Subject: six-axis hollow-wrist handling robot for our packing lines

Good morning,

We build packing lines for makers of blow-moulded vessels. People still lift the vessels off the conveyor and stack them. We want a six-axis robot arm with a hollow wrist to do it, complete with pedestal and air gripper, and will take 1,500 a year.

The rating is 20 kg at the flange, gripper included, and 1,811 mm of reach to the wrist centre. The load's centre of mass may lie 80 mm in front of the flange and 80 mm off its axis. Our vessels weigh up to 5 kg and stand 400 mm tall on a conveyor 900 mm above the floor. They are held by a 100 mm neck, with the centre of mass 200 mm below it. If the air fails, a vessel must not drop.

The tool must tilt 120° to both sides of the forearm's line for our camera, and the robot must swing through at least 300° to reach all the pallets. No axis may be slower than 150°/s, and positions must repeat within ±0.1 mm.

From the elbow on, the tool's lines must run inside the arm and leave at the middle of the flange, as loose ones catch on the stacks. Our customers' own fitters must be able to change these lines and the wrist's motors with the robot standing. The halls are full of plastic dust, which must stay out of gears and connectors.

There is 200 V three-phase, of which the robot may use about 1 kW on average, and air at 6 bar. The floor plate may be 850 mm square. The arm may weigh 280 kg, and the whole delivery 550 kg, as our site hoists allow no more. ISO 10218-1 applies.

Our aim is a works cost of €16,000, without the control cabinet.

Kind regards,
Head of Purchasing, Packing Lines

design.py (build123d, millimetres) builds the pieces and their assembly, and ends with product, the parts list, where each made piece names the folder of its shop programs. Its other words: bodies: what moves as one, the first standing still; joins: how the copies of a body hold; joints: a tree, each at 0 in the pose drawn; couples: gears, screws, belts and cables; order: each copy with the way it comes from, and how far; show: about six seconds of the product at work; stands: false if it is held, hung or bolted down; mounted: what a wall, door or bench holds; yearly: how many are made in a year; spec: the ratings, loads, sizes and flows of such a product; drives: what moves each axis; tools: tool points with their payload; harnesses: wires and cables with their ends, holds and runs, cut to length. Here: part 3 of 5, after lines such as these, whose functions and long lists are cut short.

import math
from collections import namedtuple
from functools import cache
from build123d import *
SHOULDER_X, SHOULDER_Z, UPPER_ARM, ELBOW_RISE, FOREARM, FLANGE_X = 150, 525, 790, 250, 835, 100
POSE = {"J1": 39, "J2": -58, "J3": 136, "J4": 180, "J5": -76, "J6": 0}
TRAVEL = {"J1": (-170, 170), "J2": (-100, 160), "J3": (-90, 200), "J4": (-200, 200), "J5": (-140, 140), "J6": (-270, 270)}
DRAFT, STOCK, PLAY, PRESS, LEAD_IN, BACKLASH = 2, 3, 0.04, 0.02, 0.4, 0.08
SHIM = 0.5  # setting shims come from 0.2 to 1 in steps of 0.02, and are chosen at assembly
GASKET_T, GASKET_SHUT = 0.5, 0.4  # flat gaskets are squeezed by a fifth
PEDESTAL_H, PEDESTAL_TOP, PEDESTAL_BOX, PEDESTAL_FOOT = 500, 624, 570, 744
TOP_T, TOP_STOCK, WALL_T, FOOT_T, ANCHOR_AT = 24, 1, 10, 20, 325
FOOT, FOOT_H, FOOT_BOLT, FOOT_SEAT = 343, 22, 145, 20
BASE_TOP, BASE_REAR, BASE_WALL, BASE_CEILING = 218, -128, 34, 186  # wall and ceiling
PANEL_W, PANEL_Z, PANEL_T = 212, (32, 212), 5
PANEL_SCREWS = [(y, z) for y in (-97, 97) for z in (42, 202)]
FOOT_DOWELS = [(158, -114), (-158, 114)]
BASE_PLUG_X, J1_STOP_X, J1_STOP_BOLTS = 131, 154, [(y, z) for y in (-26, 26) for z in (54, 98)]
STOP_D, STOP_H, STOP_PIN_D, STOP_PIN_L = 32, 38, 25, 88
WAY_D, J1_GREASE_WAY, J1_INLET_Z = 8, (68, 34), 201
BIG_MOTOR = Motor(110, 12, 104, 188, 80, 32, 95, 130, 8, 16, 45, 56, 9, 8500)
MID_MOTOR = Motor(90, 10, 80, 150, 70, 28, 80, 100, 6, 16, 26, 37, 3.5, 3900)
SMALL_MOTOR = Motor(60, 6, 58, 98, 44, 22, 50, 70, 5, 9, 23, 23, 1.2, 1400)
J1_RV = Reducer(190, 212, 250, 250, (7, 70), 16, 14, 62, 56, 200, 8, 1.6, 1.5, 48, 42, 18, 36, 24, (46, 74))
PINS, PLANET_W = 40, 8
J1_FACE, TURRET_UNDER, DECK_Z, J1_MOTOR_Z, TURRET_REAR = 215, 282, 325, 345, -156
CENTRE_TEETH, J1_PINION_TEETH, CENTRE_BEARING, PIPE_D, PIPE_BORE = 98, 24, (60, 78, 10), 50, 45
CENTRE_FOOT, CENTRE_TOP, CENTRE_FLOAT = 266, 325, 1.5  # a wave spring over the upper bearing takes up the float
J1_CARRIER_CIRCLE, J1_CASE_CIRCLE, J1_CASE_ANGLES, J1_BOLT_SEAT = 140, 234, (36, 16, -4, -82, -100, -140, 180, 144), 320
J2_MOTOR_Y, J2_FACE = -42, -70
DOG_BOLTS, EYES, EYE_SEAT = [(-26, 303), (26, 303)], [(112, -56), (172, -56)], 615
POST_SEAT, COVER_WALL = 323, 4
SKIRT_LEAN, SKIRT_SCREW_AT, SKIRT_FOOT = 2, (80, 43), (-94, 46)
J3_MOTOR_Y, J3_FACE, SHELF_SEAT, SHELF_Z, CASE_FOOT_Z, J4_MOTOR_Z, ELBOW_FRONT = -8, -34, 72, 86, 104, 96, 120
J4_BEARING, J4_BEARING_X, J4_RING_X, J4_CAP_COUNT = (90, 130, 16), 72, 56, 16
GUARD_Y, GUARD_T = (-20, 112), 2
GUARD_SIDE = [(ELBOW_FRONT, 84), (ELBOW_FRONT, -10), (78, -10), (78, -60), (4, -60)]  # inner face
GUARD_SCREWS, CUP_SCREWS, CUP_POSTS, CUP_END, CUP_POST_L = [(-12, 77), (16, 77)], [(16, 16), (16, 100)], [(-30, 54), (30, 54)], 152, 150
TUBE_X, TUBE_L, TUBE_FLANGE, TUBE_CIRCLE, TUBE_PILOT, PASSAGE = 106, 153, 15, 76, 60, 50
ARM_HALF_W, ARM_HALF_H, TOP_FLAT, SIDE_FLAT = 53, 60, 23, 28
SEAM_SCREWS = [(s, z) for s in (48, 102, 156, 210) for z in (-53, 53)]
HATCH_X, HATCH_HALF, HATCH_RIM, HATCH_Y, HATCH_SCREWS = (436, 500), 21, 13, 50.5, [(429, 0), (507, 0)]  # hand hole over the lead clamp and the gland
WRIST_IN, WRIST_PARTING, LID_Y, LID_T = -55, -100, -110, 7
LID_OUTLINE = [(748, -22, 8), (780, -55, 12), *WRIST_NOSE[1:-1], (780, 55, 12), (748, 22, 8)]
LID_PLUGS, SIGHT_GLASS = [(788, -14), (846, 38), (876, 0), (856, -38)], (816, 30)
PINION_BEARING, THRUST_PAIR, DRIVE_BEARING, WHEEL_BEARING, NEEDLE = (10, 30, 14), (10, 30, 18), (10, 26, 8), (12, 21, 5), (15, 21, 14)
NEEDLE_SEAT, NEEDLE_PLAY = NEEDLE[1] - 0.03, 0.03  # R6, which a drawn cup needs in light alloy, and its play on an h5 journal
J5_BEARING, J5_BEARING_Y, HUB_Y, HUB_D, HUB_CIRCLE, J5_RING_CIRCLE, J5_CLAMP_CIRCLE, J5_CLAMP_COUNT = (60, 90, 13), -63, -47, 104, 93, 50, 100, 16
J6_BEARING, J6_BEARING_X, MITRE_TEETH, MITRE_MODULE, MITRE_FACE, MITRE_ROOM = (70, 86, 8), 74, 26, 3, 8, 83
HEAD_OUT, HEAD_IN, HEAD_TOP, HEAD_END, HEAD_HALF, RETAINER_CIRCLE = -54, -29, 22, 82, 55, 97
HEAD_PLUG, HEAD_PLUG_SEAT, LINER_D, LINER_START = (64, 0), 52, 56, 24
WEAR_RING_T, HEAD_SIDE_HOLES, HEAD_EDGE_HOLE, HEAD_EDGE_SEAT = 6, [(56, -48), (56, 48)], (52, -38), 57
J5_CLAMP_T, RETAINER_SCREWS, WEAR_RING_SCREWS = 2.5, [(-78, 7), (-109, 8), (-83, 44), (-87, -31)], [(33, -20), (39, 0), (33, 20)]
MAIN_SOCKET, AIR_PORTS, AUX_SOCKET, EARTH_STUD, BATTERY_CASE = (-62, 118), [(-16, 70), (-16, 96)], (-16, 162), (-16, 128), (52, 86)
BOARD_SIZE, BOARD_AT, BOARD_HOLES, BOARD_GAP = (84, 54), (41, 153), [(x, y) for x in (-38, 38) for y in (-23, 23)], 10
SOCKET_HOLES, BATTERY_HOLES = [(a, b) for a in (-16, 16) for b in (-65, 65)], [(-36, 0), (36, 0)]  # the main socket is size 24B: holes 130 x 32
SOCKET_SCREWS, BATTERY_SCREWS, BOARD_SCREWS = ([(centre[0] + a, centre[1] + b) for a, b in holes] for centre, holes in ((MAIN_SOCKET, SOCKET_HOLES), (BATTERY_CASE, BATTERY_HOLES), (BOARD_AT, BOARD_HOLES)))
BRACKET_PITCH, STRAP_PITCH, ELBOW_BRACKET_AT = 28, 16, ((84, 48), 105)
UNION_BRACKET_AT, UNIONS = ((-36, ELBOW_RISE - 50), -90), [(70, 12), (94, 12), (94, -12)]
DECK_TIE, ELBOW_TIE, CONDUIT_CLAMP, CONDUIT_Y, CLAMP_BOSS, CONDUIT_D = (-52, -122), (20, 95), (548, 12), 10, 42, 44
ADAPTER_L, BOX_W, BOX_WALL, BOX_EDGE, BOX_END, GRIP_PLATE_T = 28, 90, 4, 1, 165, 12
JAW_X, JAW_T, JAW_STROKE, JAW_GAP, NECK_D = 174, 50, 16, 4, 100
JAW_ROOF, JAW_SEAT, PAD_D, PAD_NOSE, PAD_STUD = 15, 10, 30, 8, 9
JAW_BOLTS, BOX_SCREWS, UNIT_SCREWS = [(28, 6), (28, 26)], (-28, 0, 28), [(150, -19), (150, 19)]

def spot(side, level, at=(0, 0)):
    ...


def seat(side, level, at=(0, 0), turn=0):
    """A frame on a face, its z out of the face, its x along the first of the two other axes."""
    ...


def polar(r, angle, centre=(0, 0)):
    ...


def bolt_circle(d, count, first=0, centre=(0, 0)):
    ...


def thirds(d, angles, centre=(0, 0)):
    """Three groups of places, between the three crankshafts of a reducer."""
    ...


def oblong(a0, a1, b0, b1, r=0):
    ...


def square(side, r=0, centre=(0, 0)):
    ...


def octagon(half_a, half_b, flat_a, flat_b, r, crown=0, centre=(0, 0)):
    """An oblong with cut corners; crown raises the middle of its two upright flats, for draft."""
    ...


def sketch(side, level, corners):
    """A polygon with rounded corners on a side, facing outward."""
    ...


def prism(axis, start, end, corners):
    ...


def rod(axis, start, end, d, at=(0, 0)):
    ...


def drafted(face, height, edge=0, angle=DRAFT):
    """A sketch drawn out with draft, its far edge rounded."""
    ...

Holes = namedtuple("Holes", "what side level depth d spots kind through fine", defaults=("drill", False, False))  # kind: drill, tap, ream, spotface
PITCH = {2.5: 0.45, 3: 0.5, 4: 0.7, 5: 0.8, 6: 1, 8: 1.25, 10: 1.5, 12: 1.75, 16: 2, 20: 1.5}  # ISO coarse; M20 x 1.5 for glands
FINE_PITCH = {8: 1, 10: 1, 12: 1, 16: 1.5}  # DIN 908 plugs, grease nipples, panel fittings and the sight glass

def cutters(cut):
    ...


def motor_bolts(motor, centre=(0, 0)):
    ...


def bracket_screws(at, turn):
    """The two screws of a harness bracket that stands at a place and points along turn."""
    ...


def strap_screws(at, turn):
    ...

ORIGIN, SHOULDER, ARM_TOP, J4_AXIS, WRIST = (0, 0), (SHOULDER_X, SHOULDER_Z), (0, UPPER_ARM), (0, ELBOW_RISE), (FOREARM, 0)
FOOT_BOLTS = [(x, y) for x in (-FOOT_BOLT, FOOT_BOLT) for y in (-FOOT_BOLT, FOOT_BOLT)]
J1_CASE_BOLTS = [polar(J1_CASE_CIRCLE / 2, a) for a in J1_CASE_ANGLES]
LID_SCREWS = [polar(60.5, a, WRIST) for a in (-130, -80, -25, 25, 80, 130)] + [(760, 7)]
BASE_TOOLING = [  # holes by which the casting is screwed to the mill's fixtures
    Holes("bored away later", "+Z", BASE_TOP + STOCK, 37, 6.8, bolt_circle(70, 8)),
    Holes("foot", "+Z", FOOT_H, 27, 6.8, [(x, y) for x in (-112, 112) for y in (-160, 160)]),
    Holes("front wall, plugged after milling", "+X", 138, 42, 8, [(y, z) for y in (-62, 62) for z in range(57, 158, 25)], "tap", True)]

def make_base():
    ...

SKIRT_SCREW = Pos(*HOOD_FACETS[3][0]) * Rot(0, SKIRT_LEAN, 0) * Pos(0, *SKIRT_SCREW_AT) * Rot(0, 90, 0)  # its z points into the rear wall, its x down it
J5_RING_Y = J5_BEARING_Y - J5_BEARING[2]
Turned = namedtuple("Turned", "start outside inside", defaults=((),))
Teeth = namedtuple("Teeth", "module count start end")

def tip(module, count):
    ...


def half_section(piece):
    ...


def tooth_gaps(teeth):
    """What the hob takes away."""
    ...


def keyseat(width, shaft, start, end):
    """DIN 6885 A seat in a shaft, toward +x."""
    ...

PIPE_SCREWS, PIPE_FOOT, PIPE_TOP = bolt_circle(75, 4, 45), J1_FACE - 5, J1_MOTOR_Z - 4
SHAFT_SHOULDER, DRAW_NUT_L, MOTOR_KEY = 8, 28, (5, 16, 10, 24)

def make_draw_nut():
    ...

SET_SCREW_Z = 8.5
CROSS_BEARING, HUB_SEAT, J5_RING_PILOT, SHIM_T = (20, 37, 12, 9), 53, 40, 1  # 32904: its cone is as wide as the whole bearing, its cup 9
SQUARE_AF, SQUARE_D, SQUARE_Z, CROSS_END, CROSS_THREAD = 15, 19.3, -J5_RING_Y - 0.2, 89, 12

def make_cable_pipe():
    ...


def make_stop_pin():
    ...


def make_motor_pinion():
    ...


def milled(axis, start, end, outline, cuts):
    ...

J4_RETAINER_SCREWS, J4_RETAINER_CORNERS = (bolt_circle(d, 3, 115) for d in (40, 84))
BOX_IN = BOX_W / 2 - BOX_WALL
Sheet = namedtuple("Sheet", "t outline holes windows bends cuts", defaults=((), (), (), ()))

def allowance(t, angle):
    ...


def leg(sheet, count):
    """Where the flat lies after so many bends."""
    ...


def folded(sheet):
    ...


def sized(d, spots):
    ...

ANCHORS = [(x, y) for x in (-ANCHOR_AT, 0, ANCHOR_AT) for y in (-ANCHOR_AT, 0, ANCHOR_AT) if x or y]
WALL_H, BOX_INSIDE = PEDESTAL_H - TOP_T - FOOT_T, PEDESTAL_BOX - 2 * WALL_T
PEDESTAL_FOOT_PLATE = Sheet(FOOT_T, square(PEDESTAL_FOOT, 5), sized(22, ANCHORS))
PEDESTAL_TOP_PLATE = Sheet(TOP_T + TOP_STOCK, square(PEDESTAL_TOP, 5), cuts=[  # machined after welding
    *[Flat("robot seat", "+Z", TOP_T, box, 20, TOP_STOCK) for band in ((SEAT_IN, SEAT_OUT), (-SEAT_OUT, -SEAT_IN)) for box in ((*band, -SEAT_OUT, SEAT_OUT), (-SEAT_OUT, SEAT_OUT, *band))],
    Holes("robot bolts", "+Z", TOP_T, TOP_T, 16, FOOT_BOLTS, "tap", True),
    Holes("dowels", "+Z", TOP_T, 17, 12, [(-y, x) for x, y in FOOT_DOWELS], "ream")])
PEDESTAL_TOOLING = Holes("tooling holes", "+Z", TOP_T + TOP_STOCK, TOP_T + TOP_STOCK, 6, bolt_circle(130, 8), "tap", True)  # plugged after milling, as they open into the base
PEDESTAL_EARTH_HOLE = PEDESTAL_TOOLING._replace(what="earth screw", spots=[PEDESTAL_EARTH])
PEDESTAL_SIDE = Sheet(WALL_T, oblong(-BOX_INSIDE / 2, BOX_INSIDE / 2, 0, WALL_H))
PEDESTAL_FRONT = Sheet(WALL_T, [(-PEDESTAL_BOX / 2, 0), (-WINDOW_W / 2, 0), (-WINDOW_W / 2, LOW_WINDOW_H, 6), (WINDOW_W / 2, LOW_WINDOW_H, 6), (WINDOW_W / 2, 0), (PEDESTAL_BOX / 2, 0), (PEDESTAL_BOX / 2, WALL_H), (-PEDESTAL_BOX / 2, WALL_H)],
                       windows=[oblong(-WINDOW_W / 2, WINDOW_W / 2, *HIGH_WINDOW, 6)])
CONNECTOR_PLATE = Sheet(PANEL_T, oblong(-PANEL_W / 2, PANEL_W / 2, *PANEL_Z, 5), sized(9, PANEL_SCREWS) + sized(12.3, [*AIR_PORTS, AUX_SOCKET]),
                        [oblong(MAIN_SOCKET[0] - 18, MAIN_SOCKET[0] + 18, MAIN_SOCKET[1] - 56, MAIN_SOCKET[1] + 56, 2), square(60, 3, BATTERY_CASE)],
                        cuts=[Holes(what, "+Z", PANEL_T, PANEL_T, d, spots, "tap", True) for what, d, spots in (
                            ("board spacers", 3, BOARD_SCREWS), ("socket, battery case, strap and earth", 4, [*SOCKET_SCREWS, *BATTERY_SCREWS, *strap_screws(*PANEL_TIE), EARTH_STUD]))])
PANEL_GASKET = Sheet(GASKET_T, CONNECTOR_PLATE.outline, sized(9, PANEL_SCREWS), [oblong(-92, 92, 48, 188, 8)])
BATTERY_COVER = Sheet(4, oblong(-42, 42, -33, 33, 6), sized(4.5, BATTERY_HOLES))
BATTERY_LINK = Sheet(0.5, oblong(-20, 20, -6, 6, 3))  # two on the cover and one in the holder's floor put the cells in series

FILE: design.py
J1_STOP_DOG = Sheet(20, [(-41, 319, 6), (-41, 289, 6), (-20, 281, 8), (0, 222, 5), (20, 281, 8), (41, 289, 6), (41, 319, 6)], windows=[[(-10, 286, 4), (0, 254, 3), (10, 286, 4)]], cuts=[Holes("bolts", "+Z", 20, 20, 13, DOG_BOLTS)])
# The dog overlaps this post by its whole thickness and meets its edge head-on, 1 degree beyond the travel. The tapered neck bends at 3200 N m: 24 kN, or 4000 N m on a reducer that bears 4900.
# The stretched arm with its load and rotor brings 1100 J, which lean the post 20 degrees
STOP_POST_SIDE = [(50, 31, 6), (50, 120, 6), (19.5, 120, 10), (11, 262, 3)]
J1_STOP_POST = Sheet(25, STOP_POST_SIDE + [(-y, z, r) for y, z, r in STOP_POST_SIDE[::-1]], cuts=[Holes("bolts", "+Z", 25, 25, 17, J1_STOP_BOLTS)])
GUARD_BENDS, GUARD_L = [], 0
for (first, second), angle, taken in zip(zip(GUARD_SIDE, GUARD_SIDE[1:]), (-90, 90, -90, 0), (1, 3, 3, 1)):
    GUARD_L += math.dist(first, second) - taken * GUARD_T
    GUARD_BENDS += [(GUARD_L, angle)] * bool(angle)
    GUARD_L += allowance(GUARD_T, angle)
J4_MOTOR_GUARD = Sheet(GUARD_T, oblong(0, GUARD_L, *GUARD_Y, 3), [(GUARD_SIDE[0][1] - z, y, 5) for y, z in GUARD_SCREWS] + [(GUARD_L - x + GUARD_SIDE[-1][0], y, 5) for x, y in CUP_SCREWS], bends=GUARD_BENDS)
BRACKET_HOLES = sized(6.6, bracket_screws(ORIGIN, 0))


def strap(*legs, t=3):
    """A strip that ends in a notched tongue for a cable tie; the legs are measured to its outer faces."""
    bends, x = [], 2 * t
    for length in legs[:-1]:
        bends.append((x + length - 4 * t, 90))
        x = bends[-1][0] + allowance(t, 90)
    x += legs[-1] - 2 * t
    side = [(-STRAP_PITCH - 7, 9, 3), (x - 5, 9, 1), (x - 5, 6, 1), (x + 5, 6, 1), (x + 5, 9, 1), (x + TONGUE_END, 9, 2)]
    return Sheet(t, [(a, -b, r) for a, b, r in side] + side[::-1], sized(4.5, strap_screws(ORIGIN, 0)), bends=bends)


TONGUE_END = 10
BASE_STRAP, WAIST_STRAP, J4_STRAP = strap(18, 112, 28), strap(22, 164, t=4), strap(36, 30)
ARM_BRACKET = Sheet(3, oblong(-10, 84, -26, 26, 5), BRACKET_HOLES, [oblong(x - 4, x + 4, y - 2, y + 2, 1) for x in (54, 70) for y in (-12, 12)], [(26, 38)])
ELBOW_BRACKET = Sheet(3, [(-9, 22, 4), (-9, -22, 4), (19, -22, 1), (19, -62, 6), (38, -104, 4), (64, -52, 4), (28, 22, 4)], BRACKET_HOLES, [oblong(x - 2, x + 2, y - 4, y + 4, 1) for x in (33, 48) for y in (-32, -50)], [(10, 90)])
UNION_BRACKET = Sheet(3, oblong(-9, 107, -24, 24, 5), BRACKET_HOLES + sized(12.3, UNIONS), bends=[(12, 90)])
SKIRT_BEND = (round((SKIRT_SCREW.position.Z - POST_SEAT - 6 - (COVER_WALL + 6) * math.sin(math.radians(SKIRT_LEAN))) / math.cos(math.radians(SKIRT_LEAN)), 2), 90 + SKIRT_LEAN)
SKIRT_BRACKET = Sheet(3, [(-8, -42, 6), (66, -42, 6), (66, -26, 6), (8, -26, 4), (8, 8, 6), (-8, 8, 6)], bends=[SKIRT_BEND], cuts=[Holes("skirt screw", "+Z", 3, 3, 6, [ORIGIN], "tap", True)])
SKIRT_FOOT_HOLE = tuple(((SKIRT_SCREW * Pos(0, 0, COVER_WALL) * leg(SKIRT_BRACKET, 1)).inverse() * Pos(*SKIRT_FOOT, POST_SEAT)).position)[:2]
SKIRT_BRACKET = SKIRT_BRACKET._replace(holes=sized(7, [SKIRT_FOOT_HOLE]))
J4_RETAINER = Sheet(3, [(*at, 16) for at in J4_RETAINER_CORNERS], [(0, 0, 24), *sized(4.5, J4_RETAINER_SCREWS)])
J4_GEAR_SHIM = Sheet(SHIM, square(102, 51), [(0, 0, 55.3), *sized(6.6, bolt_circle(TUBE_CIRCLE, 9, 90))])
J5_GEAR_SHIM = Sheet(SHIM, square(69, 34.5), [(0, 0, J5_RING_PILOT + 0.3), *sized(5.5, bolt_circle(J5_RING_CIRCLE, 8))])
FOREARM_HATCH = Sheet(2, oblong(HATCH_X[0] - HATCH_RIM, HATCH_X[1] + HATCH_RIM, -HATCH_HALF - 6, HATCH_HALF + 6, 4), sized(4.5, HATCH_SCREWS))
J5_CLAMP_RING = Sheet(J5_CLAMP_T, square(110, 55), [(0, 0, 81), *sized(4.5, bolt_circle(J5_CLAMP_CIRCLE, J5_CLAMP_COUNT))])
BAY_RIM = [(12, 55, 3), *[corner for s, z in SEAM_SCREWS if z > 0 for corner in ((s - 7, 55, 1), (s - 7, 46.5, 5), (s + 7, 46.5, 5), (s + 7, 55, 1))], (231, 55, 3)]
FOREARM_GASKET = Sheet(GASKET_T, oblong(0.5, 248, -ARM_HALF_H, ARM_HALF_H, 4), sized(4.5, SEAM_SCREWS), [BAY_RIM + [(s, -z, r) for s, z, r in BAY_RIM[::-1]]])
LID_SEAT = LID_Y - 3.5
WRIST_GASKET = Sheet(GASKET_T, LID_OUTLINE, [(*WRIST, 112), *sized(4.5, LID_SCREWS)])
WRIST_COVER = dict(axis="Y", start=LID_Y - LID_T, end=LID_Y - GASKET_SHUT, outline=LID_OUTLINE, cuts=[
    Holes("screws", "-Y", LID_Y - LID_T, LID_T, 4.5, LID_SCREWS),
    Holes("counterbores", "-Y", LID_SEAT, 4, 7.5, LID_SCREWS, "spotface"),
    Holes("oil inlet, drain and vents", "-Y", LID_Y - LID_T, LID_T, 8, LID_PLUGS, "tap", True, True),
    Holes("sight glass", "-Y", LID_Y - LID_T, LID_T, 16, [SIGHT_GLASS], "tap", True, True)])


def make_wrist_cover():
    return milled(**WRIST_COVER)


def make_pedestal_foot_plate():
    return folded(PEDESTAL_FOOT_PLATE)


def make_pedestal_top_plate():
    return built([folded(PEDESTAL_TOP_PLATE)], cutters(PEDESTAL_TOOLING) + cutters(PEDESTAL_EARTH_HOLE))


def make_pedestal_side():
    return folded(PEDESTAL_SIDE)


def make_pedestal_front():
    return folded(PEDESTAL_FRONT)


def make_connector_plate():
    return folded(CONNECTOR_PLATE)


def make_panel_gasket():
    return folded(PANEL_GASKET)


def make_battery_link():
    return folded(BATTERY_LINK)


def make_battery_cover():
    return folded(BATTERY_COVER)


def make_j1_stop_dog():
    return folded(J1_STOP_DOG)


def make_skirt_bracket():
    return folded(SKIRT_BRACKET)


def make_j1_stop_post():
    return folded(J1_STOP_POST)


def make_j4_motor_guard():
    return folded(J4_MOTOR_GUARD)


def make_base_strap():
    return folded(BASE_STRAP)


def make_waist_strap():
    return folded(WAIST_STRAP)


def make_j4_strap():
    return folded(J4_STRAP)


def make_arm_bracket():
    return folded(ARM_BRACKET)


def make_elbow_bracket():
    return folded(ELBOW_BRACKET)


def make_union_bracket():
    return folded(UNION_BRACKET)


def make_j4_retainer():
    return folded(J4_RETAINER)


def make_j4_gear_shim():
    return folded(J4_GEAR_SHIM)


def make_j5_gear_shim():
    return folded(J5_GEAR_SHIM)


def make_forearm_hatch():
    return folded(FOREARM_HATCH)


def make_j5_clamp_ring():
    return folded(J5_CLAMP_RING)


def make_forearm_gasket():
    return folded(FOREARM_GASKET)


def make_wrist_gasket():
    return folded(WRIST_GASKET)


BOARD_T = 1.6


def make_junction_board():
    with BuildPart() as part:
        with BuildSketch():
            Rectangle(*BOARD_SIZE)
            with Locations(*BOARD_HOLES):
                Circle(1.6, mode=Mode.SUBTRACT)
        extrude(amount=BOARD_T)
    return part.part


# ======== Bought parts

KEY_SIZE = {3: 2.5, 4: 3, 5: 4, 6: 5, 8: 6, 10: 8, 12: 10, 16: 14}
HEAD_D = {3: 5.5, 4: 7, 5: 8.5, 6: 10, 8: 13, 10: 16, 12: 18, 16: 24}


def hexagon(af, start, end):
    return prism("Z", start, end, bolt_circle(af / math.cos(math.pi / 6), 6))


def built(plus, minus=()):
    with BuildPart() as part:
        for solid in plus:
            add(solid)
        for solid in minus:
            add(solid, mode=Mode.SUBTRACT, clean=False)
    return part.part


def spun(section):
    return Solid.revolve(sketch("+Y", 0, section), 360, Axis.Z)


def ring(bore, d, start, end):
    return spun(oblong(bore / 2, d / 2, start, end))


@cache
def make_cap_screw(d, length):
    r = HEAD_D[d] / 2
    return built([spun([(0, -length), (d / 2, -length), (d / 2, 0), (r, 0), (r, 0.9 * d), (r - 0.09 * d, d), (0, d)])], [hexagon(KEY_SIZE[d], 0.45 * d, d)])


@cache
def make_button_screw(d, length):
    return built([spun([(0, -length), (d / 2, -length), (d / 2, 0), (0.95 * d, 0), (0.95 * d, 0.08 * d), (0.86 * d, 0.22 * d), (0.42 * d, 0.55 * d), (0, 0.55 * d)])], [hexagon(0.63 * d, 0.2 * d, d)])


def make_set_screw(d, length):
    return built([rod("Z", -length, 0, d)], [hexagon(d / 2, -2, 0)])


def make_anchor():
    # only what stands above the floor
    return built([rod("Z", -FOOT_T, 26, 20), rod("Z", 0, 3, 37), hexagon(30, 3, 19)])


MOUNT_H, MOUNT_SEAT = 14, 3


def make_tie_mount():
    return built([prism("Z", 0, MOUNT_H, oblong(-11, 11, -9, 9, 3))], [rod("Z", 0, MOUNT_H, 6.6), rod("Z", MOUNT_SEAT, MOUNT_H, 12), prism("Y", -9, 9, oblong(-5, 5, 7.5, 10.5))])


def make_gland(bore):
    return built([rod("Z", -8, 0, 20), hexagon(24, 0, 16), rod("Z", 16, 20, 19)], [rod("Z", -8, 20, bore), rod("Z", -8, 4, 14)])


def make_clamp(bore, half, height):
    # drawn shut, without its hinge and catch
    return built([rod("X", -half, half, bore + 8, (0, height)), prism("Z", 0, height, oblong(-half, half, -8, 8))], [rod("X", -half, half, bore, (0, height)), rod("Z", 0, 9.5, 6)])


def make_conduit_cuff():
    # the ribs that lie in the conduit's corrugations are left out
    return built([ring(CONDUIT_D + 1, PASSAGE - 0.4, HEAD_TOP - WEAR_RING_T, LINER_START + 12), ring(PASSAGE - 1, LINER_D - 2.4, HEAD_TOP + 0.1, LINER_START - 0.1)])


def make_e_clip(groove, d, t):
    return built([ring(groove, d, 0, t)], [prism("Z", 0, t, oblong(0, d, -0.32 * groove, 0.32 * groove))])


def make_grommet(bore):
    r = bore / 2
    return built([spun([(r - 2.5, -10), (r + 0.3, -10, 0.8), (r + 0.3, 0), (r + 2.5, 0), (r + 2.5, 2.5, 1), (r - 2.5, 2.5, 3)])])


BOOT_L = 110


def make_pipe_boot():
    # drawn without its pleats, and without its last 20 mm, which the base strap's tie gathers round the harness
    r = PIPE_BORE / 2
    return built([spun([(r - 2.5, -10), (r + 0.3, -10, 0.8), (r + 0.3, 0), (r + 6.5, 0), (r + 6.5, BOOT_L), (r + 4.5, BOOT_L), (r + 4.5, 2.5), (r - 2.5, 2.5, 2)])])


def make_nut(d, af, height):
    return built([hexagon(af, 0, height)], [rod("Z", 0, height, d)])


def make_ring(bore, d, width):
    return built([ring(bore, d, 0, width)])


def make_spacer(d, af, length, stud):
    return built([hexagon(af, 0, length), *[rod("Z", -stud, 0, d)] * bool(stud)] if stud else [hexagon(af, 0, length)], [rod("Z", a, b, d) for a, b in spacer_holes(d, length, stud)])


def spacer_holes(d, length, stud):
    depth = min(2.5 * d, length - 2)
    return [(length, length - depth)] + [(0, depth)] * (not stud)


def make_plug(d, length):
    return built([rod("Z", -length, 0, d), rod("Z", 0, 3, d + 4)], [hexagon(d / 2, -1, 3)])


def make_sight_glass():
    return built([rod("Z", -6, 0, 16), rod("Z", 0, 2, 22)], [rod("Z", 1, 2, 14)])


def make_key(width, length):
    return built([prism("X", 0, width, oblong(0.005 - width / 2, width / 2 - 0.005, 0.05, length - 0.05, width / 2 - 0.005))])


def make_lip_seal(bore, d, width):
    a, b, k = bore / 2, d / 2, 1 if width > 4 else 0.6
    return built([spun([(a + k, 0), (b, 0), (b, width), (b - 1.2 * k, width), (b - 1.2 * k, 1.5 * k), (a + 2.4 * k, 1.5 * k), (a + 1.8 * k, width - k), (a, width - 1.5 * k), (a, width - 2.5 * k)])])


def make_x_ring():
    middle = (LINER_D - 1.5) / 2
    return built([spun([polar(r, a + quarter, (middle, 0)) for quarter in (0, 90, 180, 270) for r, a in ((0.7, 0), (1.05, 32), (1.05, 58))])])


def make_o_ring(bore, cord):
    return built([Solid.make_torus((bore + cord) / 2, cord / 2)])


def make_stop():
    return built([ring(10.5, STOP_D, 0, STOP_H)], [rod("Z", STOP_H - 13, STOP_H, 18)])


def make_lifting_eye():
    return built([rod("Z", -17, 0, 10), spun([(0, 0), (12.5, 0), (12.5, 3), (8, 9), (0, 9)]), Solid.make_torus(17.5, 5, Plane((0, 0, 23.5), z_dir=(0, 1, 0)))])


def o_ring_groove(d, z, into, cord=2):
    return ring(d - 1.35 * cord, d + 1.35 * cord, *sorted((z, z + 0.8 * cord * into)))


# Servo motors: z = 0 on the flange face, the shaft toward +z, the sockets toward +x.
def motor_sockets(motor, flat):
    """Mouth, way out and size of the power socket and of the encoder socket."""
    power_z, encoder_z = motor.cap_l - motor.length + 22, motor.cap_l / 2 - motor.length
    if flat:
        return [((motor.body / 2 + 4.5, 4, power_z), (0, -1, 0), (9, 12)), ((motor.body / 2 + 3.5, 4, power_z - 14), (0, -1, 0), (7, 11))]
    aside, power, encoder = {BIG_MOTOR: (12, 23, 12), MID_MOTOR: (-12, 17, 12), SMALL_MOTOR: (0, 12, 8)}[motor]
    return [((motor.body / 2 + 10, aside, power_z), (1, 0, 0), power), ((motor.cap / 2 + 10, -aside, encoder_z), (1, 0, 0), encoder)]


def motor_ring(motor):
    """Diameter and cord of the O-ring in the flange."""
    return (motor.pilot + 3.5, 1.5) if motor is SMALL_MOTOR else (motor.pilot + 5, 2)


def make_motor_case(motor, flat=False):
    half, back, (seal, cord) = motor.body / 2, motor.cap_l - motor.length, motor_ring(motor)
    sockets = [prism("Y", y, y + 10, oblong(half - 1, x + size[0] / 2, z - size[1] / 2, z + size[1] / 2)) if flat else rod("X", half - 1, x, size, (y, z)) for (x, y, z), _, size in motor_sockets(motor, flat)[:1 + flat]]
    return built([prism("Z", -motor.plate, 0, square(motor.flange, 0.1 * motor.flange)), prism("Z", back, -motor.plate, octagon(half, half, 0.46 * half, 0.46 * half, 3)), rod("Z", 0, 2.5, motor.pilot - PLAY), *sockets],
                 [rod("Z", back + 3, -motor.plate - 6, 0.56 * motor.body), rod("Z", back, 3, motor.shaft + 4.1), *[rod("Z", -motor.plate, 0, 1.1 * motor.bolt, at) for at in motor_bolts(motor)],
                  o_ring_groove(seal, 0, -1, cord)])


def make_encoder(motor, flat=False):
    half, back = motor.cap / 2, motor.cap_l - motor.length
    (x, y, z), _, size = motor_sockets(motor, False)[1]
    return built([drafted(sketch("-Z", back, octagon(half, half, 0.6 * half, 0.6 * half, 6)), motor.cap_l, 3), *[rod("X", half - 4, x, size, (y, z))] * (not flat)], [rod("Z", back - 10, back, 0.6 * motor.cap)])


def make_brake(motor):
    back = motor.cap_l - motor.length + 3
    return built([ring(motor.shaft + 5, 0.56 * motor.body, back, back + 0.15 * motor.length)])


def make_rotor(motor):
    back, keyed = motor.cap_l - motor.length, motor.tip > motor.seat
    steps = [(motor.shaft + 4, back + 5 + 0.15 * motor.length), (0.56 * motor.body - 1, -motor.plate - 7), (motor.shaft + 4, SHAFT_SHOULDER if keyed else 3), (motor.shaft, motor.seat), *[(10, motor.tip)] * keyed]
    return built([Solid.revolve(half_section(Turned(back - 6, steps)), 360, Axis.Z)], cutters(keyseat(*MOTOR_KEY)) if keyed else [prism("Z", 4, 13, oblong(4, 6, -4, 4))])


# Cycloidal reducers: z = 0 on the carrier's face, the crank gears at the far end.
def crank_radius(rv):
    return rv.module * (rv.sun + rv.planet) / 2


def post_spots(rv):
    return thirds(J1_CARRIER_CIRCLE if rv is J1_RV else 2 * crank_radius(rv), rv.posts)


def disc_z(rv, k):
    return rv.front + 0.5 + k * (rv.disc + 0.5)


def make_reducer_case(rv, holes):
    start, end = (rv.flange_z if rv is J1_RV else (4, rv.length))
    with BuildPart() as part:
        add(ring(rv.bore, rv.body - PLAY, start, end))
        add(ring(rv.bore, rv.flange - PLAY, *rv.flange_z))
        add(ring(rv.pin_circle, rv.bore + 1, disc_z(rv, 0), disc_z(rv, 2) - 0.5))
        add([rod("Z", disc_z(rv, 0), disc_z(rv, 2) - 0.5, rv.pin, at) for at in bolt_circle(rv.pin_circle, PINS)])
        add(holes, mode=Mode.SUBTRACT)
    return part.part


def make_reducer_carrier(rv, holes):
    rear = disc_z(rv, 2)
    return built([rod("Z", 0, rv.front, rv.carrier - PLAY), [rod("Z", rv.front, rear, rv.post, at) for at in post_spots(rv)], rod("Z", rear, rv.length, rv.carrier - PLAY)],
                 [rod("Z", 0, rv.length, rv.hollow), [rod("Z", 4, rv.length, rv.journal + 0.06, at) for at in bolt_circle(2 * crank_radius(rv), 3)], holes])


def make_crankshaft(rv):
    gear = Teeth(rv.module, rv.planet, rv.length + 1.5, rv.length + 1.5 + PLANET_W)
    return built([rod("Z", 4.5, gear.start, rv.journal), *[rod("Z", disc_z(rv, k), disc_z(rv, k) + rv.disc, rv.cam, (side * rv.throw, 0)) for k, side in enumerate((1, -1))],
                  rod("Z", gear.start, gear.end, tip(rv.module, rv.planet))], [tooth_gaps(gear)])


def make_cycloid_disc(rv):
    def flank(t):
        x, y = (rv.pin_circle / 2 * f(t) - rv.throw * f(PINS * t) for f in (math.cos, math.sin))
        outward = Vector(*(rv.pin_circle / 2 * f(t) - rv.throw * PINS * f(PINS * t) for f in (math.cos, math.sin))).normalized()
        return Vector(x, y) - outward * (rv.pin / 2 + 0.15)
    lobe = 2 * math.pi / (PINS - 1)
    edges = [Edge.make_three_point_arc(*(flank((k + f) * lobe) for f in arc)) for k in range(PINS - 1) for arc in ((-0.14, 0, 0.14), (0.14, 0.5, 0.86))]
    return built([Solid.extrude(Face(Wire(edges)), (0, 0, rv.disc))],
                 [[rod("Z", 0, rv.disc, rv.hollow + 2 * rv.throw + 1), *[rod("Z", 0, rv.disc, rv.cam + 0.06, at) for at in bolt_circle(2 * crank_radius(rv), 3)], *[rod("Z", 0, rv.disc, rv.post + 2 * rv.throw + 1, at) for at in post_spots(rv)]]])


# Hypoid sets are bought as lapped pairs. A shim under the pinion's shoulder sets the mounting distance, and one under the ring gear the backlash.
# A pinion has z = 0 behind its shim. The teeth are left out
WHEEL_L, PINION_HEAD = 15, 14


def make_hypoid_pinion(length, stem, key):
    steps = [(8, 0.5 - stem), (PINION_BEARING[0], SHIM), (NEEDLE[0], length - 24), (PINION_HEAD, length)]
    return built([Solid.revolve(half_section(Turned(-stem - 6, steps)), 360, Axis.Z)], cutters(keyseat(*key)))


def make_j4_ring_gear():
    return built([spun([(27.52, 62), (44, 62), (46, J4_RING_X), (61, J4_RING_X), (61, J4_BEARING_X - 2), (51, J4_BEARING_X - 2), (51, J4_BEARING_X - SHIM), (27.52, J4_BEARING_X - SHIM)])],
                 [[rod("Z", J4_RING_X, J4_BEARING_X, 6.6, at) for at in bolt_circle(TUBE_CIRCLE, 9, 90)]])


def make_j5_ring_gear():
    return built([spun([(J5_RING_PILOT / 2, SHIM - J5_RING_Y), (35, SHIM - J5_RING_Y), (35, 79.5), (45, 79.5), (45, 81.2), (54, 81.2), (54, 86), (41, 86), (39, 83), (J5_RING_PILOT / 2, 83)])], [[rod("Z", 76, 83, 5, at) for at in bolt_circle(J5_RING_CIRCLE, 8)]])


def make_j6_ring_gear():
    return built([spun([(0, SHIM_T - J5_RING_Y), (16, SHIM_T - J5_RING_Y), (16, 83.6), (35, 83.6), (35, CROSS_END), (0, CROSS_END)])], [prism("Z", 76, CROSS_END, square(SQUARE_AF - PRESS, 2))])


# On the connector plate: z = 0 on its outer face, z outward.
def make_main_socket():
    return built([prism("Z", 0, 5, oblong(-21.5, 21.5, -70, 70, 4)), prism("Z", 5, 28, oblong(-20, 20, -59, 59, 4)), prism("Z", -12, 0, oblong(-17, 17, -55, 55, 2)), *[prism("X", -24, 24, oblong(y - 6, y + 6, 14, 28, 3)) for y in (-42, 42)]],
                 [[rod("Z", 0, 5, 4.5, at) for at in SOCKET_HOLES], prism("Z", 18, 28, oblong(-16, 16, -52, 52, 2))])


HOOD_OUTLET = (0, 30, 122)


def make_main_plug():
    return built([prism("X", -21.5, 21.5, [(-60, 28), (60, 28), (60, 98, 6), (-20, 98, 10), (-60, 70, 10)]), prism("Z", 18, 28, oblong(-16, 16, -52, 52, 2)),
                  hexagon(36, 98, 112).moved(Pos(*HOOD_OUTLET[:2])), rod("Z", 112, HOOD_OUTLET[2], 32, HOOD_OUTLET[:2])])


def make_bulkhead(outside):
    return built([rod("Z", -14, outside, 12), hexagon(17, 0, 5)], [rod("Z", outside - 9, outside, 8)])


CELLS, CELL_L, CELL_TOP, CONTACT_H = [(a, b) for a in (-14, 14) for b in (-14, 14)], 50, 5 - BATTERY_LINK.t, 6  # the contact springs are 11 high when free
CELL_FLOOR = CELL_TOP - CELL_L - CONTACT_H


def make_cell():
    return built([rod("Z", 0, CELL_L - 1.5, 26.2), rod("Z", CELL_L - 1.5, CELL_L, 7)])


def make_cell_spring():
    return built([spun([(7, 0), (7, -1), (8, -1), (8, 0), (3, CONTACT_H), (2, CONTACT_H)])])


def make_battery_case():
    return built([prism("Z", 0, 5, BATTERY_COVER.outline), prism("Z", CELL_FLOOR - 3, 0, square(59, 4))],
                 [[rod("Z", CELL_FLOOR, 5, 26.6, at) for at in CELLS], [rod("Z", CELL_FLOOR - 1, CELL_FLOOR, 16, at) for at in CELLS], prism("Z", 3.5, 5, square(44)), [rod("Z", 0, 5, 4.5, at) for at in BATTERY_HOLES]])


UNIT_X, FINGER_Z, PORT_X, AIR_FITTINGS, SENSOR_SOCKET = 120, 16, 110, [(-18, 4), (18, 4)], (0, 4)


def make_gripper_body():
    check_valve = prism("X", UNIT_X - 18, UNIT_X, oblong(-20, 20, 16, 36, 2))  # over the ports, clear of the hoses and the sensor's plug
    return built([prism("X", UNIT_X, BOX_END, oblong(-40, 40, -9, BOX_IN, 3)), check_valve, *[rod("X", PORT_X, UNIT_X, 9, at) for at in (*AIR_FITTINGS, SENSOR_SOCKET)]],
                 [prism("Y", -40, 40, t_slot(0.05)), prism("Y", -38, 38, oblong(BOX_END - 18, BOX_END - 10, FINGER_Z - 7, FINGER_Z + 7)), [rod("Z", BOX_IN - 12, BOX_IN, 6, at) for at in UNIT_SCREWS]])


def t_slot(play):
    half = [(BOX_END + 1, 6 + play), (BOX_END - 5 + play, 6 + play), (BOX_END - 5 + play, 10 + play), (BOX_END - 11 - play, 10 + play)]
    return [(x, FINGER_Z + z) for x, z in half] + [(x, FINGER_Z - z) for x, z in half[::-1]]


def make_jaw_pad():
    height = JAW_T - JAW_ROOF
    return built([spun([(0, -PAD_STUD), (4, -PAD_STUD), (4, 0), (PAD_D / 2, 0), (PAD_D / 2, height, PAD_NOSE), (0, height)])])


def make_gripper_finger():
    rack = prism("Z", FINGER_Z + 0.5, FINGER_Z + 6.5, [(BOX_END - x, y) for x, y in ((17.5, -22), (11.5, -22), (11.5, 4), (10, 4), (10, 25), (17.5, 25))])
    finger = built([prism("Y", 4, 28, t_slot(0)), rack, prism("X", BOX_END + 0.5, JAW_X, oblong(4, 49, 0, 2 * FINGER_Z, 2))], [[rod("X", BOX_END, JAW_X, 6, at) for at in JAW_BOLTS]])
    return built([finger.moved(Pos(0, 0, -FINGER_Z))])



FLOOR = Location()
BASE = Pos(0, 0, PEDESTAL_H) * Rot(0, 0, 90)
TURRET = BASE * Rot(0, 0, POSE["J1"])
ARM = TURRET * Pos(SHOULDER_X, 0, SHOULDER_Z) * Rot(0, POSE["J2"], 0)
ELBOW = ARM * Pos(0, 0, UPPER_ARM) * Rot(0, -POSE["J3"], 0)
FORE = ELBOW * Pos(0, 0, ELBOW_RISE) * Rot(POSE["J4"], 0, 0)
HEAD = FORE * Pos(FOREARM, 0, 0) * Rot(0, -POSE["J5"], 0)
SPINDLE = HEAD * Rot(POSE["J6"], 0, 0)
TOOL = SPINDLE * Pos(FLANGE_X, 0, 0)


def point(frame, *xyz):
    return [round(v, 4) for v in (frame * Pos(*(xyz or (0, 0, 0)))).position]


def toward(frame, *xyz):
    return [round(v, 7) for v in ((frame * Pos(*(xyz or (0, 0, 1)))).position - frame.position).normalized()]


def seats(frame, side, level, spots):
    return [frame * seat(side, level, at) for at in spots]


def up(z):
    return Pos(0, 0, z)


# ======== Parts list: each piece with its shape, its places and the body that carries each copy

YELLOW, BLUE_GREY, DARK_GREY, BLACK, BLACK_STEEL = "#ecd723 paint", "#44555f paint", "#2e3031 paint", "#17181a paint", "blackened steel"
A356, IRON, DUCTILE, S235, S355, DC01, AL6061, GEAR_STEEL = "aluminium A356", "cast iron", "ductile iron", "mild steel S235", "structural steel S355", "steel DC01", "aluminium 6061-T6", "case-hardening steel 16MnCr5"
# The A356 castings from the upper arm to the wrist head are A356-T6: the foundry quenches and ages them before they are machined. Only the covers stay as cast. The shop lists the alloy without a temper
# Cap screws are class 12.9. Screws and nuts go in with thread locker, which also seals those that stand in oil or grease.
# Flange sealant under the J4 cap, the J5 hub, the J5 gear lid and the tool flange, between J4 cartridge and gear case, and on both sides of the wrist motor plate, is left out
# J1 to J3 and the J5 gear case are filled with grade 00 reducer grease. J4 and the wrist each have a bath of ISO VG 150 gear oil, which their spur gears and thrust bearings share.
HARD_STEEL = "wear steel 450 HB"
MAKERS, PLACES, PIECES, BODIES, JOINS, JOINTS, COUPLES = {}, {}, {}, {"base": []}, [], [], []


def place(name, body, places):
    for at in places if isinstance(places, list) else [places]:
        PLACES.setdefault(name, []).append(at)
        BODIES.setdefault(body, []).append(last(name))


def last(name):
    return f"{name}-{len(PLACES[name])}"


def copies(name):
    return [f"{name}-{k + 1}" for k in range(len(PLACES[name]))] if name in PLACES else [name]


def made(name, maker, material, finish, body, places):
    MAKERS[name], PIECES[name] = maker, {"folder": name.lower().replace(" ", "_"), "material": material, "finish": finish}
    place(name, body, places)


def bought(name, maker, sold_as, body, places, finish="steel", **more):
    MAKERS[name], PIECES[name] = maker, {"bought": sold_as, "finish": finish, **more}
    place(name, body, places)


def join(first, second, how):
    JOINS.extend([a, b, how] for a in copies(first) for b in copies(second))


def thread(male, d, start, end, at=ORIGIN, axis="+Z", pitch=None):
    return {"male": male, "d": d, "pitch": pitch or PITCH[d], "from": list(spot(axis, start, at)), "to": list(spot(axis, end, at))}


def fine_stud(d, length):
    return [thread(True, d, 0, -length, pitch=FINE_PITCH[d])]


def dowels(name, d, length, body, places, pressed_in):
    bought(name, lambda: built([rod("Z", 0, length, d)]), f"ISO2338 {d}x{length}", body, places)
    join(name, pressed_in, "press")


def screws(name, d, length, body, places, finish=BLACK_STEEL):
    bought(name, lambda: make_cap_screw(d, length), f"ISO4762 M{d}x{length}", body, places, finish)

def buttons(name, d, length, body, places, finish=BLACK_STEEL):
    bought(name, lambda: make_button_screw(d, length), f"ISO7380 M{d}x{length}", body, places, finish)


def plugs(name, d, length, body, places):
    bought(name, lambda: make_plug(d, length), f"sealing plug DIN 908 M{d}x{FINE_PITCH[d]}", body, places, BLACK_STEEL, material="steel", threads=fine_stud(d, length))


def key(name, size, body, frame):
    width, shaft, start, end = size
    bought(name, lambda: make_key(width, end - start), f"parallel key DIN 6885 A {width}x{width}x{end - start:g}", body, frame * Pos(shaft / 2 - 0.6 * width, 0, start), material="steel")


def bearing(name, sold_as, size, at, shaft, housing):
    """Two rings; shaft and housing are each a body and, if the ring is pressed and not clamped or slid, its seat. A fourth size is the width of a cup."""
    bore, d, width = size[:3]
    middle = bore + 0.325 * (d - bore)
    bought(f"{name} inner ring", lambda: make_ring(bore, middle, width), sold_as, shaft[0], at, material="steel")
    bought(f"{name} outer ring", lambda: make_ring(middle + 0.1, d, size[-1]), sold_as, housing[0], at, material="steel")
    for part, (_, *pressed) in (("inner", shaft), ("outer", housing)):
        for copy in pressed:
            join(last(f"{name} {part} ring"), copy, "press")


def lip_seal(name, size, body, at, housing):
    bought(name, lambda: make_lip_seal(*size), "radial shaft seal {}x{}x{} NBR".format(*size), body, at, "black rubber", material="rubber NBR")
    join(last(name), housing, "press")


def o_ring(name, d, body, at, cord=2):
    bought(name, lambda: make_o_ring(d - cord, cord), f"ORING {d - cord:.0f}x{cord}", body, at, "black rubber")


def shim(name, bore, d, t, purpose, body, at):
    bought(name, lambda: make_ring(bore + 0.1, d - 0.1, t), f"shim ring DIN 988 {bore}x{d}x{t}, chosen for {purpose}", body, at, material="steel")


def toothed_washers(name, d, body, places):
    """Gives the places on top of them. They are drawn flattened, without their teeth"""
    bore, outside, t = {4: (4.3, 8, 0.5), 6: (6.4, 11, 0.7)}[d]
    bought(name, lambda: make_ring(bore, outside, t), f"serrated lock washer DIN 6798 A M{d}", body, places, "zinc steel", material="steel")
    return [at * up(t) for at in places]


def hinge(name, on, moves, frame, **more):
    JOINTS.append({"name": name, "type": "hinge", "on": on, "moves": moves, "at": point(frame), "axis": toward(frame), **more})


def axis_joint(name, on, moves, frame):
    hinge(name, on, moves, frame, range=[end - POSE[name] for end in TRAVEL[name]])


def geared(body, on, frame, drive, ratio, between, **more):
    hinge(body, on, body, frame)
    COUPLES.append({"follows": body, "drive": drive, "ratio": ratio, "between": between, **more})


def meshed(frame, count, mate, mate_count):
    """The frame turned about its z until its teeth stand in the gaps of the mate's."""
    there, back = (mate.inverse() * frame).position, (frame.inverse() * mate).position
    same_way = Vector(toward(frame)).dot(Vector(toward(mate)))
    bearing_of = lambda v: math.degrees(math.atan2(v.Y, v.X))
    return frame * Rot(0, 0, (bearing_of(back) + round(same_way) * bearing_of(there) * mate_count / count + 180 / count) % (360 / count))


def servo(name, motor, axis, body, frame, rotor, flat=False):
    """A motor with its brake, encoder and bolts; frame is the flange, rotor the shaft as it stands."""
    sold_as = f"AC servo motor {motor.flange} mm flange, 200 V, {motor.newton_metres} N m, 5000 rpm, with 24 V brake of {1.6 * motor.newton_metres:.0f} N m, shaft seal and absolute encoder" + ", flat sockets" * flat
    bought(f"{name} stator", lambda: make_motor_case(motor, flat), sold_as, body, frame, BLACK, grams=round(0.68 * motor.grams))
    bought(f"{name} brake", lambda: make_brake(motor), sold_as, body, frame, material="steel")
    bought(f"{name} encoder", lambda: make_encoder(motor, flat), sold_as, body, frame, "#c0281e plastic", grams=round(0.04 * motor.grams))
    bought(f"{name} rotor", lambda: make_rotor(motor), sold_as, f"{axis} rotor", rotor, grams=round(0.22 * motor.grams), threads=[thread(True, 10, motor.seat, motor.tip)] * (motor.tip > motor.seat))
    screws(f"{axis} motor bolt", motor.bolt, {8: 25, 6: 20, 5: 14}[motor.bolt], body, seats(frame, "-Z", -motor.plate, motor_bolts(motor)))
    MOTORS[axis] = [last(f"{name} {part}") for part in ("stator", "rotor", "encoder", "brake")], frame, motor_sockets(motor, flat)
    seal, cord = motor_ring(motor)
    o_ring("Small motor O-ring" if motor is SMALL_MOTOR else f"{axis} motor O-ring", seal, body, frame * up(-0.4 * cord), cord)
    if motor.tip > motor.seat:
        key("Motor key", MOTOR_KEY, f"{axis} rotor", rotor)
    else:
        made("Motor pinion", make_motor_pinion, GEAR_STEEL, "steel", f"{axis} rotor", rotor)
        join(last("Motor pinion"), last(f"{name} rotor"), "glue")  # retaining compound
        bought("Pinion set screw", lambda: make_set_screw(4, 6), "ISO4026 M4x6", f"{axis} rotor", rotor * seat("+X", 10, (0, SET_SCREW_Z)), BLACK_STEEL)


def reducer(axis, rv, frame, sense, carrier_body, case_body, kilograms, carrier_holes, carrier_threads, case_holes, case_threads=()):
    """A two-stage cycloidal reducer; sense is +1 if its case turns about +z with the joint. Gives the frame of its first crankshaft."""
    sold_as, angle = f"cycloidal reducer RV type, {rv.flange} mm, {PINS} pins, with main bearings and seal", sense * POSE[axis]
    tapped = lambda threads: [rod("Z", t["from"][2], t["to"][2], t["d"], t["from"][:2]) for t in threads]
    share = lambda part: round(1000 * kilograms * part)
    bought(f"{axis} reducer case", lambda: make_reducer_case(rv, case_holes() + tapped(case_threads)), sold_as, case_body, frame * Rot(0, 0, angle), BLACK_STEEL, grams=share(0.3), threads=list(case_threads))
    bought(f"{axis} reducer carrier", lambda: make_reducer_carrier(rv, carrier_holes() + tapped(carrier_threads)), sold_as, carrier_body, frame, grams=share(0.33), threads=carrier_threads)
    bought(f"{axis} main bearing", lambda: make_ring(rv.carrier + 0.02, rv.bore, rv.front - 9 - 2 * (rv is J1_RV)), sold_as, case_body, [frame * up(z) for z in (9.5 + 2 * (rv is J1_RV), disc_z(rv, 2) - 0.5)], material="steel")
    bought(f"{axis} lip seal", lambda: make_lip_seal(rv.carrier, rv.bore, 4.5), sold_as, case_body, frame * up(7 if rv is J1_RV else 4.5), "black rubber", material="rubber NBR")
    # A couple says what turns with what; the power runs the other way, from the motor to the joint
    case_turns = any(joint["name"] == axis and joint["moves"] == case_body for joint in JOINTS)
    cranks = [frame * Pos(*at) * Rot(0, 0, PINS * angle) for at in bolt_circle(2 * crank_radius(rv), 3)]
    for k, crank in enumerate(cranks, 1):
        bought(f"{axis} crankshaft", lambda: make_crankshaft(rv), sold_as, f"{axis} crank {k}", crank, grams=share(0.035))
        geared(f"{axis} crank {k}", carrier_body, crank * up(rv.front),
               *((f"{axis} disc 1", -1, [last(f"{axis} crankshaft"), f"{axis} cycloid disc-1"]) if case_turns else (axis, sense * PINS, [last(f"{axis} crankshaft"), f"{axis} reducer carrier-1"])), unit=True)
    for k in (0, 1):
        shift = Pos(*polar(rv.throw, PINS * angle + 180 * k), disc_z(rv, k))
        bought(f"{axis} cycloid disc", lambda: make_cycloid_disc(rv), sold_as, f"{axis} disc {k + 1}", frame * shift, grams=share(0.1))
        geared(f"{axis} disc {k + 1}", f"{axis} crank 1", frame * shift * Pos(crank_radius(rv), 0, rv.disc / 2),
               *((axis, -sense * PINS, [last(f"{axis} cycloid disc"), f"{axis} reducer case-1"]) if case_turns else (f"{axis} crank 1", -1, [last(f"{axis} cycloid disc"), f"{axis} crankshaft-1"])), unit=True)
    REDUCERS[axis] = [copy for part in ("reducer case", "reducer carrier", "main bearing", "lip seal", "crankshaft", "cycloid disc") for copy in copies(f"{axis} {part}")]
    return cranks[0]


def arm_joint(axis, rv, motor, motor_name, link, centre, face, motor_y, turn, carrier_body, kilograms, carrier_bolts, carrier_bolt, pins, pin, case_circle, case_bolt, gear, gear_maker, face_rings):
    """Shoulder or elbow: the carrier is bolted to the link that bears the motor, the case to the upper arm.
    carrier_bolt: length and grip; pin: diameter, length, and depth in the carrier; face_rings: the O-rings in its face."""
    frame, case_bolts = link * seat("-Y", face, centre), bolt_circle(case_circle, 18)
    crank = reducer(axis, rv, frame, -1, carrier_body, "upper arm", kilograms, lambda: [*[o_ring_groove(d, 0, 1) for d in face_rings.values()], *[rod("Z", 0, pin[2], pin[0], at) for at in pins]], [thread(False, 10, 0, 16, at) for at in carrier_bolts],
                    lambda: [*[rod("Z", *rv.flange_z, 1.1 * case_bolt[0], at) for at in case_bolts], ring(rv.body - 3.2, rv.body + 1, rv.flange_z[1] + 3, rv.flange_z[1] + 5.7)])
    for name, d in face_rings.items():
        o_ring(name, d, carrier_body, frame * up(0.8))
    o_ring(f"{axis} case O-ring", rv.body - 1.6, "upper arm", frame * up(rv.flange_z[1] + 4.35))
    screws(f"{axis} case bolt", *case_bolt, "upper arm", seats(frame * Rot(0, 0, -POSE[axis]), "-Z", rv.flange_z[0], case_bolts))
    screws(f"{axis} carrier bolt", 10, carrier_bolt[0], carrier_body, seats(frame, "-Z", -carrier_bolt[1], carrier_bolts))
    dowels(f"{axis} dowel", *pin[:2], carrier_body, frame * seat("-Z", pin[2], pins[0]), f"{axis} reducer carrier")  # it clocks the carrier; the bolts' grip carries the torque
    flange = link * seat("-Y", motor_y, centre, turn)
    rotor = meshed(flange, rv.sun, crank, rv.planet)
    servo(motor_name, motor, axis, carrier_body, flange, rotor)
    made(f"{axis} input gear", gear_maker, GEAR_STEEL, "steel", f"{axis} rotor", rotor)
    made("Draw nut", make_draw_nut, "steel C45", "steel", f"{axis} rotor", rotor * up(motor.seat))
    end = gear["teeth"][0].end
    screws(f"{axis} draw bolt", 5, 5 * round((end - motor.seat - DRAW_NUT_L + 9) / 5), f"{axis} rotor", rotor * up(end))
    geared(f"{axis} rotor", carrier_body, rotor, f"{axis} crank 1", -rv.planet / rv.sun, [f"{axis} input gear-1", f"{axis} crankshaft-1"])


def service_ports(body, places, wall):
    """Two air unions and a signal socket in a plate."""
    bought("Air port", lambda: make_bulkhead(16), "push-in bulkhead union for 4 mm hose, M12x1", body, places[:2], "brass", material="brass", threads=fine_stud(12, 14))
    bought("Auxiliary socket", lambda: make_bulkhead(15), "panel socket M12x1, 4 pins", body, places[2], "nickel", grams=18, threads=fine_stud(12, 14))
    bought("Bulkhead nut", lambda: make_nut(12, 18, 6), "ISO4035 M12x1", body, [at * seat("-Z", -wall) for at in places], "zinc steel")


def stop_pin(body, foot, socket):
    made("Stop pin", make_stop_pin, S355, BLACK_STEEL, body, foot)
    bought("Stop sleeve", lambda: make_ring(STOP_PIN_D - 0.4, STOP_D, STOP_H), f"urethane bush {STOP_PIN_D}x{STOP_D}x{STOP_H}, 95 Shore A", body, foot * up(STOP_PIN_L - STOP_H), "black rubber", material="TPU")
    join(last("Stop pin"), socket, "press")
    join(last("Stop sleeve"), last("Stop pin"), "press")


def hypoid_pinion(axis, sold_as, frame, length, thrust, wheel_first, on, needle_in):
    """The pinion of a hypoid set with its bearings, key and nut; wheel_first if the spur wheel lies against its shoulder."""
    body, stem = f"{axis} pinion shaft", WHEEL_L + thrust[2][2]
    wheel_z = -WHEEL_L if wheel_first else -stem
    size = (3, PINION_BEARING[0], wheel_z + 2.5, wheel_z + 12.5)
    bought(f"{axis} hypoid pinion", lambda: make_hypoid_pinion(length, stem, size), sold_as, body, frame, material="steel", threads=[thread(True, 8, 0.5 - stem, -stem - 6)])
    bearing(*thrust, frame * up(-stem if wheel_first else WHEEL_L - stem), [body], [on])
    shim("Pinion shim", PINION_BEARING[0], 16, SHIM, "the mounting distance", body, frame)
    bought("Needle bearing", lambda: make_ring(NEEDLE[0] + NEEDLE_PLAY, *NEEDLE[1:]), "needle bearing HK1514, open to the oil", on, frame * up(needle_in[1]), material="steel")
    join(last("Needle bearing"), needle_in[0], "press")
    key("Wheel key", size, body, frame)
    bought("Pinion nut", lambda: make_nut(8, 13, 4), "ISO4035 M8", body, frame * seat("-Z", -stem))


MOTORS, REDUCERS = {}, {}
axis_joint("J1", "base", "turret", BASE * up(J1_FACE + 30))
axis_joint("J2", "turret", "upper arm", TURRET * seat("+Y", J2_FACE - 30, SHOULDER))
axis_joint("J3", "upper arm", "elbow", ELBOW * seat("-Y", J3_FACE - 28))
axis_joint("J4", "elbow", "forearm", FORE * seat("+X", J4_BEARING_X + 8))
axis_joint("J5", "forearm", "head", HEAD * seat("-Y", J5_BEARING_Y - 6))
axis_joint("J6", "head", "flange", SPINDLE * seat("+X", J6_BEARING_X + 4))

# ---- Pedestal and base
made("Pedestal foot plate", make_pedestal_foot_plate, S235, BLUE_GREY, "base", FLOOR)
made("Pedestal front", make_pedestal_front, S235, BLUE_GREY, "base", [Rot(0, 0, a) * seat("-Y", -BOX_INSIDE / 2, (0, FOOT_T)) for a in (0, 180)])
made("Pedestal side", make_pedestal_side, S235, BLUE_GREY, "base", [Rot(0, 0, a) * seat("-Y", -BOX_INSIDE / 2, (0, FOOT_T)) for a in (90, 270)])
made("Pedestal top plate", make_pedestal_top_plate, S235, BLUE_GREY, "base", up(PEDESTAL_H - TOP_T))
for wall in ("Pedestal front", "Pedestal side"):  # MAG fillet welds
    join(wall, "Pedestal foot plate", "weld")
    join(wall, "Pedestal top plate", "weld")
join("Pedestal front", "Pedestal side", "weld")
bought("Anchor", make_anchor, "chemical floor anchor M20 with nut and washer", "base", seats(FLOOR, "+Z", FOOT_T, ANCHORS), "zinc steel", material="steel")
# Set screws with thread sealant shut the tooling holes that lead into the base.
bought("Pedestal plug", lambda: make_set_screw(6, 10), "ISO4026 M6x10", "base", seats(FLOOR, "+Z", PEDESTAL_H + TOP_STOCK, PEDESTAL_TOOLING.spots), BLACK_STEEL)
bought("Base plug", lambda: make_set_screw(8, 12), "ISO4026 M8x12", "base", seats(BASE, "+X", BASE_PLUG_X, BASE_TOOLING[-1].spots), BLACK_STEEL)
made("Base", make_base, IRON, DARK_GREY, "base", BASE)
dowels("Foot dowel", 12, 28, "base", seats(BASE, "+Z", -16.5, FOOT_DOWELS), "Pedestal top plate")
bought("Foot washer", lambda: make_ring(17, 30, 3), "ISO7089 M16", "base", seats(BASE, "+Z", FOOT_SEAT, FOOT_BOLTS), "zinc steel")
screws("Foot bolt", 16, 45, "base", seats(BASE, "+Z", FOOT_SEAT + 3, FOOT_BOLTS), "zinc steel")

# ---- Connector plate
PANEL_OUT = BASE_REAR - PANEL_T
on_panel = lambda at, out=0: BASE * seat("-X", PANEL_OUT - out, at, 180)
made("Connector plate", make_connector_plate, S235, DARK_GREY, "base", BASE * seat("+X", PANEL_OUT))
screws("Connector plate screw", 8, 20, "base", [on_panel(at) for at in PANEL_SCREWS])
bought("Main socket", make_main_socket, "heavy-duty connector 24B, bulkhead housing with modular insert and two levers", "base", on_panel(MAIN_SOCKET), "#8a8c90 paint", grams=380)
bought("Main plug", make_main_plug, "heavy-duty connector 24B, hood with insert and M32 gland", "base", on_panel(MAIN_SOCKET), "#8a8c90 paint", grams=520)
join("Main plug", "Main socket", "press")  # pushed on, then locked by the socket's two levers, which are drawn fixed
screws("Main socket screw", 4, 10, "base", [on_panel(at, 5) for at in SOCKET_SCREWS])
made("Panel gasket", make_panel_gasket, "rubber NBR", "black rubber", "base", BASE * seat("+X", BASE_REAR))
service_ports("base", [on_panel(at) for at in (*AIR_PORTS, AUX_SOCKET)], PANEL_T)
BATTERY_HOLDER, BATTERY = "panel battery holder for four C cells, 6 V, with contact springs, floor link and leads", on_panel(BATTERY_CASE)
bought("Battery case", make_battery_case, BATTERY_HOLDER, "base", BATTERY, "black plastic", grams=70)
bought("Battery contact", make_cell_spring, BATTERY_HOLDER, "base", seats(BATTERY, "+Z", CELL_FLOOR, CELLS), "nickel", material="steel")
bought("Cell", make_cell, "alkaline cell LR14 (C), 1.5 V", "base", [BATTERY * (seat("+Z", CELL_TOP - CELL_L, (a, b)) if a == b else seat("-Z", CELL_TOP, (a, b))) for a, b in CELLS], "#2b3038 paint", grams=66)
made("Battery cover", make_battery_cover, "ABS", "black plastic", "base", BATTERY * up(5))
made("Battery link", make_battery_link, "phosphor bronze", "nickel", "base", [BATTERY * Pos(0, b, CELL_TOP) for _, b in CELLS[:2]])
join("Battery link", "Battery cover", "glue")
buttons("Battery cover screw", 4, 16, "base", [on_panel(at, 5 + BATTERY_COVER.t) for at in BATTERY_SCREWS], "zinc steel")
bought("Board spacer", lambda: make_spacer(3, 5.5, BOARD_GAP, PANEL_T), "hex spacer M3x10, male-female", "base", seats(BASE, "+X", BASE_REAR, BOARD_SCREWS), "brass", material="brass",
       threads=[thread(True, 3, 0, -PANEL_T), thread(False, 3, *spacer_holes(3, BOARD_GAP, PANEL_T)[0])])
BOARD = BASE * seat("+X", BASE_REAR + BOARD_GAP, BOARD_AT)
made("Junction board", make_junction_board, "FR4", "green", "base", BOARD)
screws("Board screw", 3, 6, "base", seats(BOARD, "+Z", BOARD_T, BOARD_HOLES), "zinc steel")

# ---- J1: the reducer's carrier stands on the base, and its case turns with the turret
J1_FRAME, J1_CASE_RING = BASE * up(J1_FACE), 218
J1_CARRIER_RINGS = {"J1 carrier O-ring": 176, "J1 inner O-ring": 112, "Pipe O-ring": 64}  # outside and inside the carrier's bolts, and inside the pipe's screws


def j1_carrier_holes():
    floor = CENTRE_FOOT - J1_FACE
    bearing_seat = [rod("Z", floor, J1_RV.length, CENTRE_BEARING[1]), rod("Z", floor - CENTRE_FLOAT, floor, CENTRE_BEARING[1] - 5)]  # relieved, so that only the outer ring bears
    grease_way = [rod("Z", 0, J1_RV.front, WAY_D, J1_GREASE_WAY), rod("X", J1_GREASE_WAY[0], J1_RV.carrier / 2, WAY_D - 1, (J1_GREASE_WAY[1], J1_RV.front - 1))]  # out to the pins and the lower main bearing
    return [*bearing_seat, *grease_way, *[rod("Z", 0, J1_RV.length, 13, at) for at in post_spots(J1_RV)], *[o_ring_groove(d, 0, 1) for d in J1_CARRIER_RINGS.values()]]


j1_crank = reducer("J1", J1_RV, J1_FRAME, 1, "base", "turret", 19.5, j1_carrier_holes,
                   [thread(False, 4, 0, 9, at) for at in PIPE_SCREWS], lambda: [o_ring_groove(J1_CASE_RING, J1_RV.flange_z[1], -1)], [thread(False, 10, J1_RV.flange_z[1], J1_RV.flange_z[1] - 20, at) for at in J1_CASE_BOLTS])
for name, d in J1_CARRIER_RINGS.items():
    o_ring(name, d, "base", J1_FRAME * up(0.8))
o_ring("J1 case O-ring", J1_CASE_RING, "turret", J1_FRAME * up(J1_RV.flange_z[1] - 0.8))
screws("J1 carrier bolt", 12, 80, "base", seats(J1_FRAME, "+Z", J1_RV.length, post_spots(J1_RV)))
made("Cable pipe", make_cable_pipe, "steel C45", BLACK_STEEL, "base", BASE)
screws("Pipe screw", 4, 12, "base", toothed_washers("Pipe washer", 4, "base", seats(J1_FRAME, "-Z", -5, PIPE_SCREWS)))  # they earth the pipe to the carrier, which is bolted bare to the base
bought("Pipe grommet", lambda: make_grommet(PIPE_BORE), f"rubber end bush for a {PIPE_BORE} mm bore", "base", BASE * up(PIPE_TOP), "black rubber", material="rubber NBR")
join("Pipe grommet", "Cable pipe", "press")
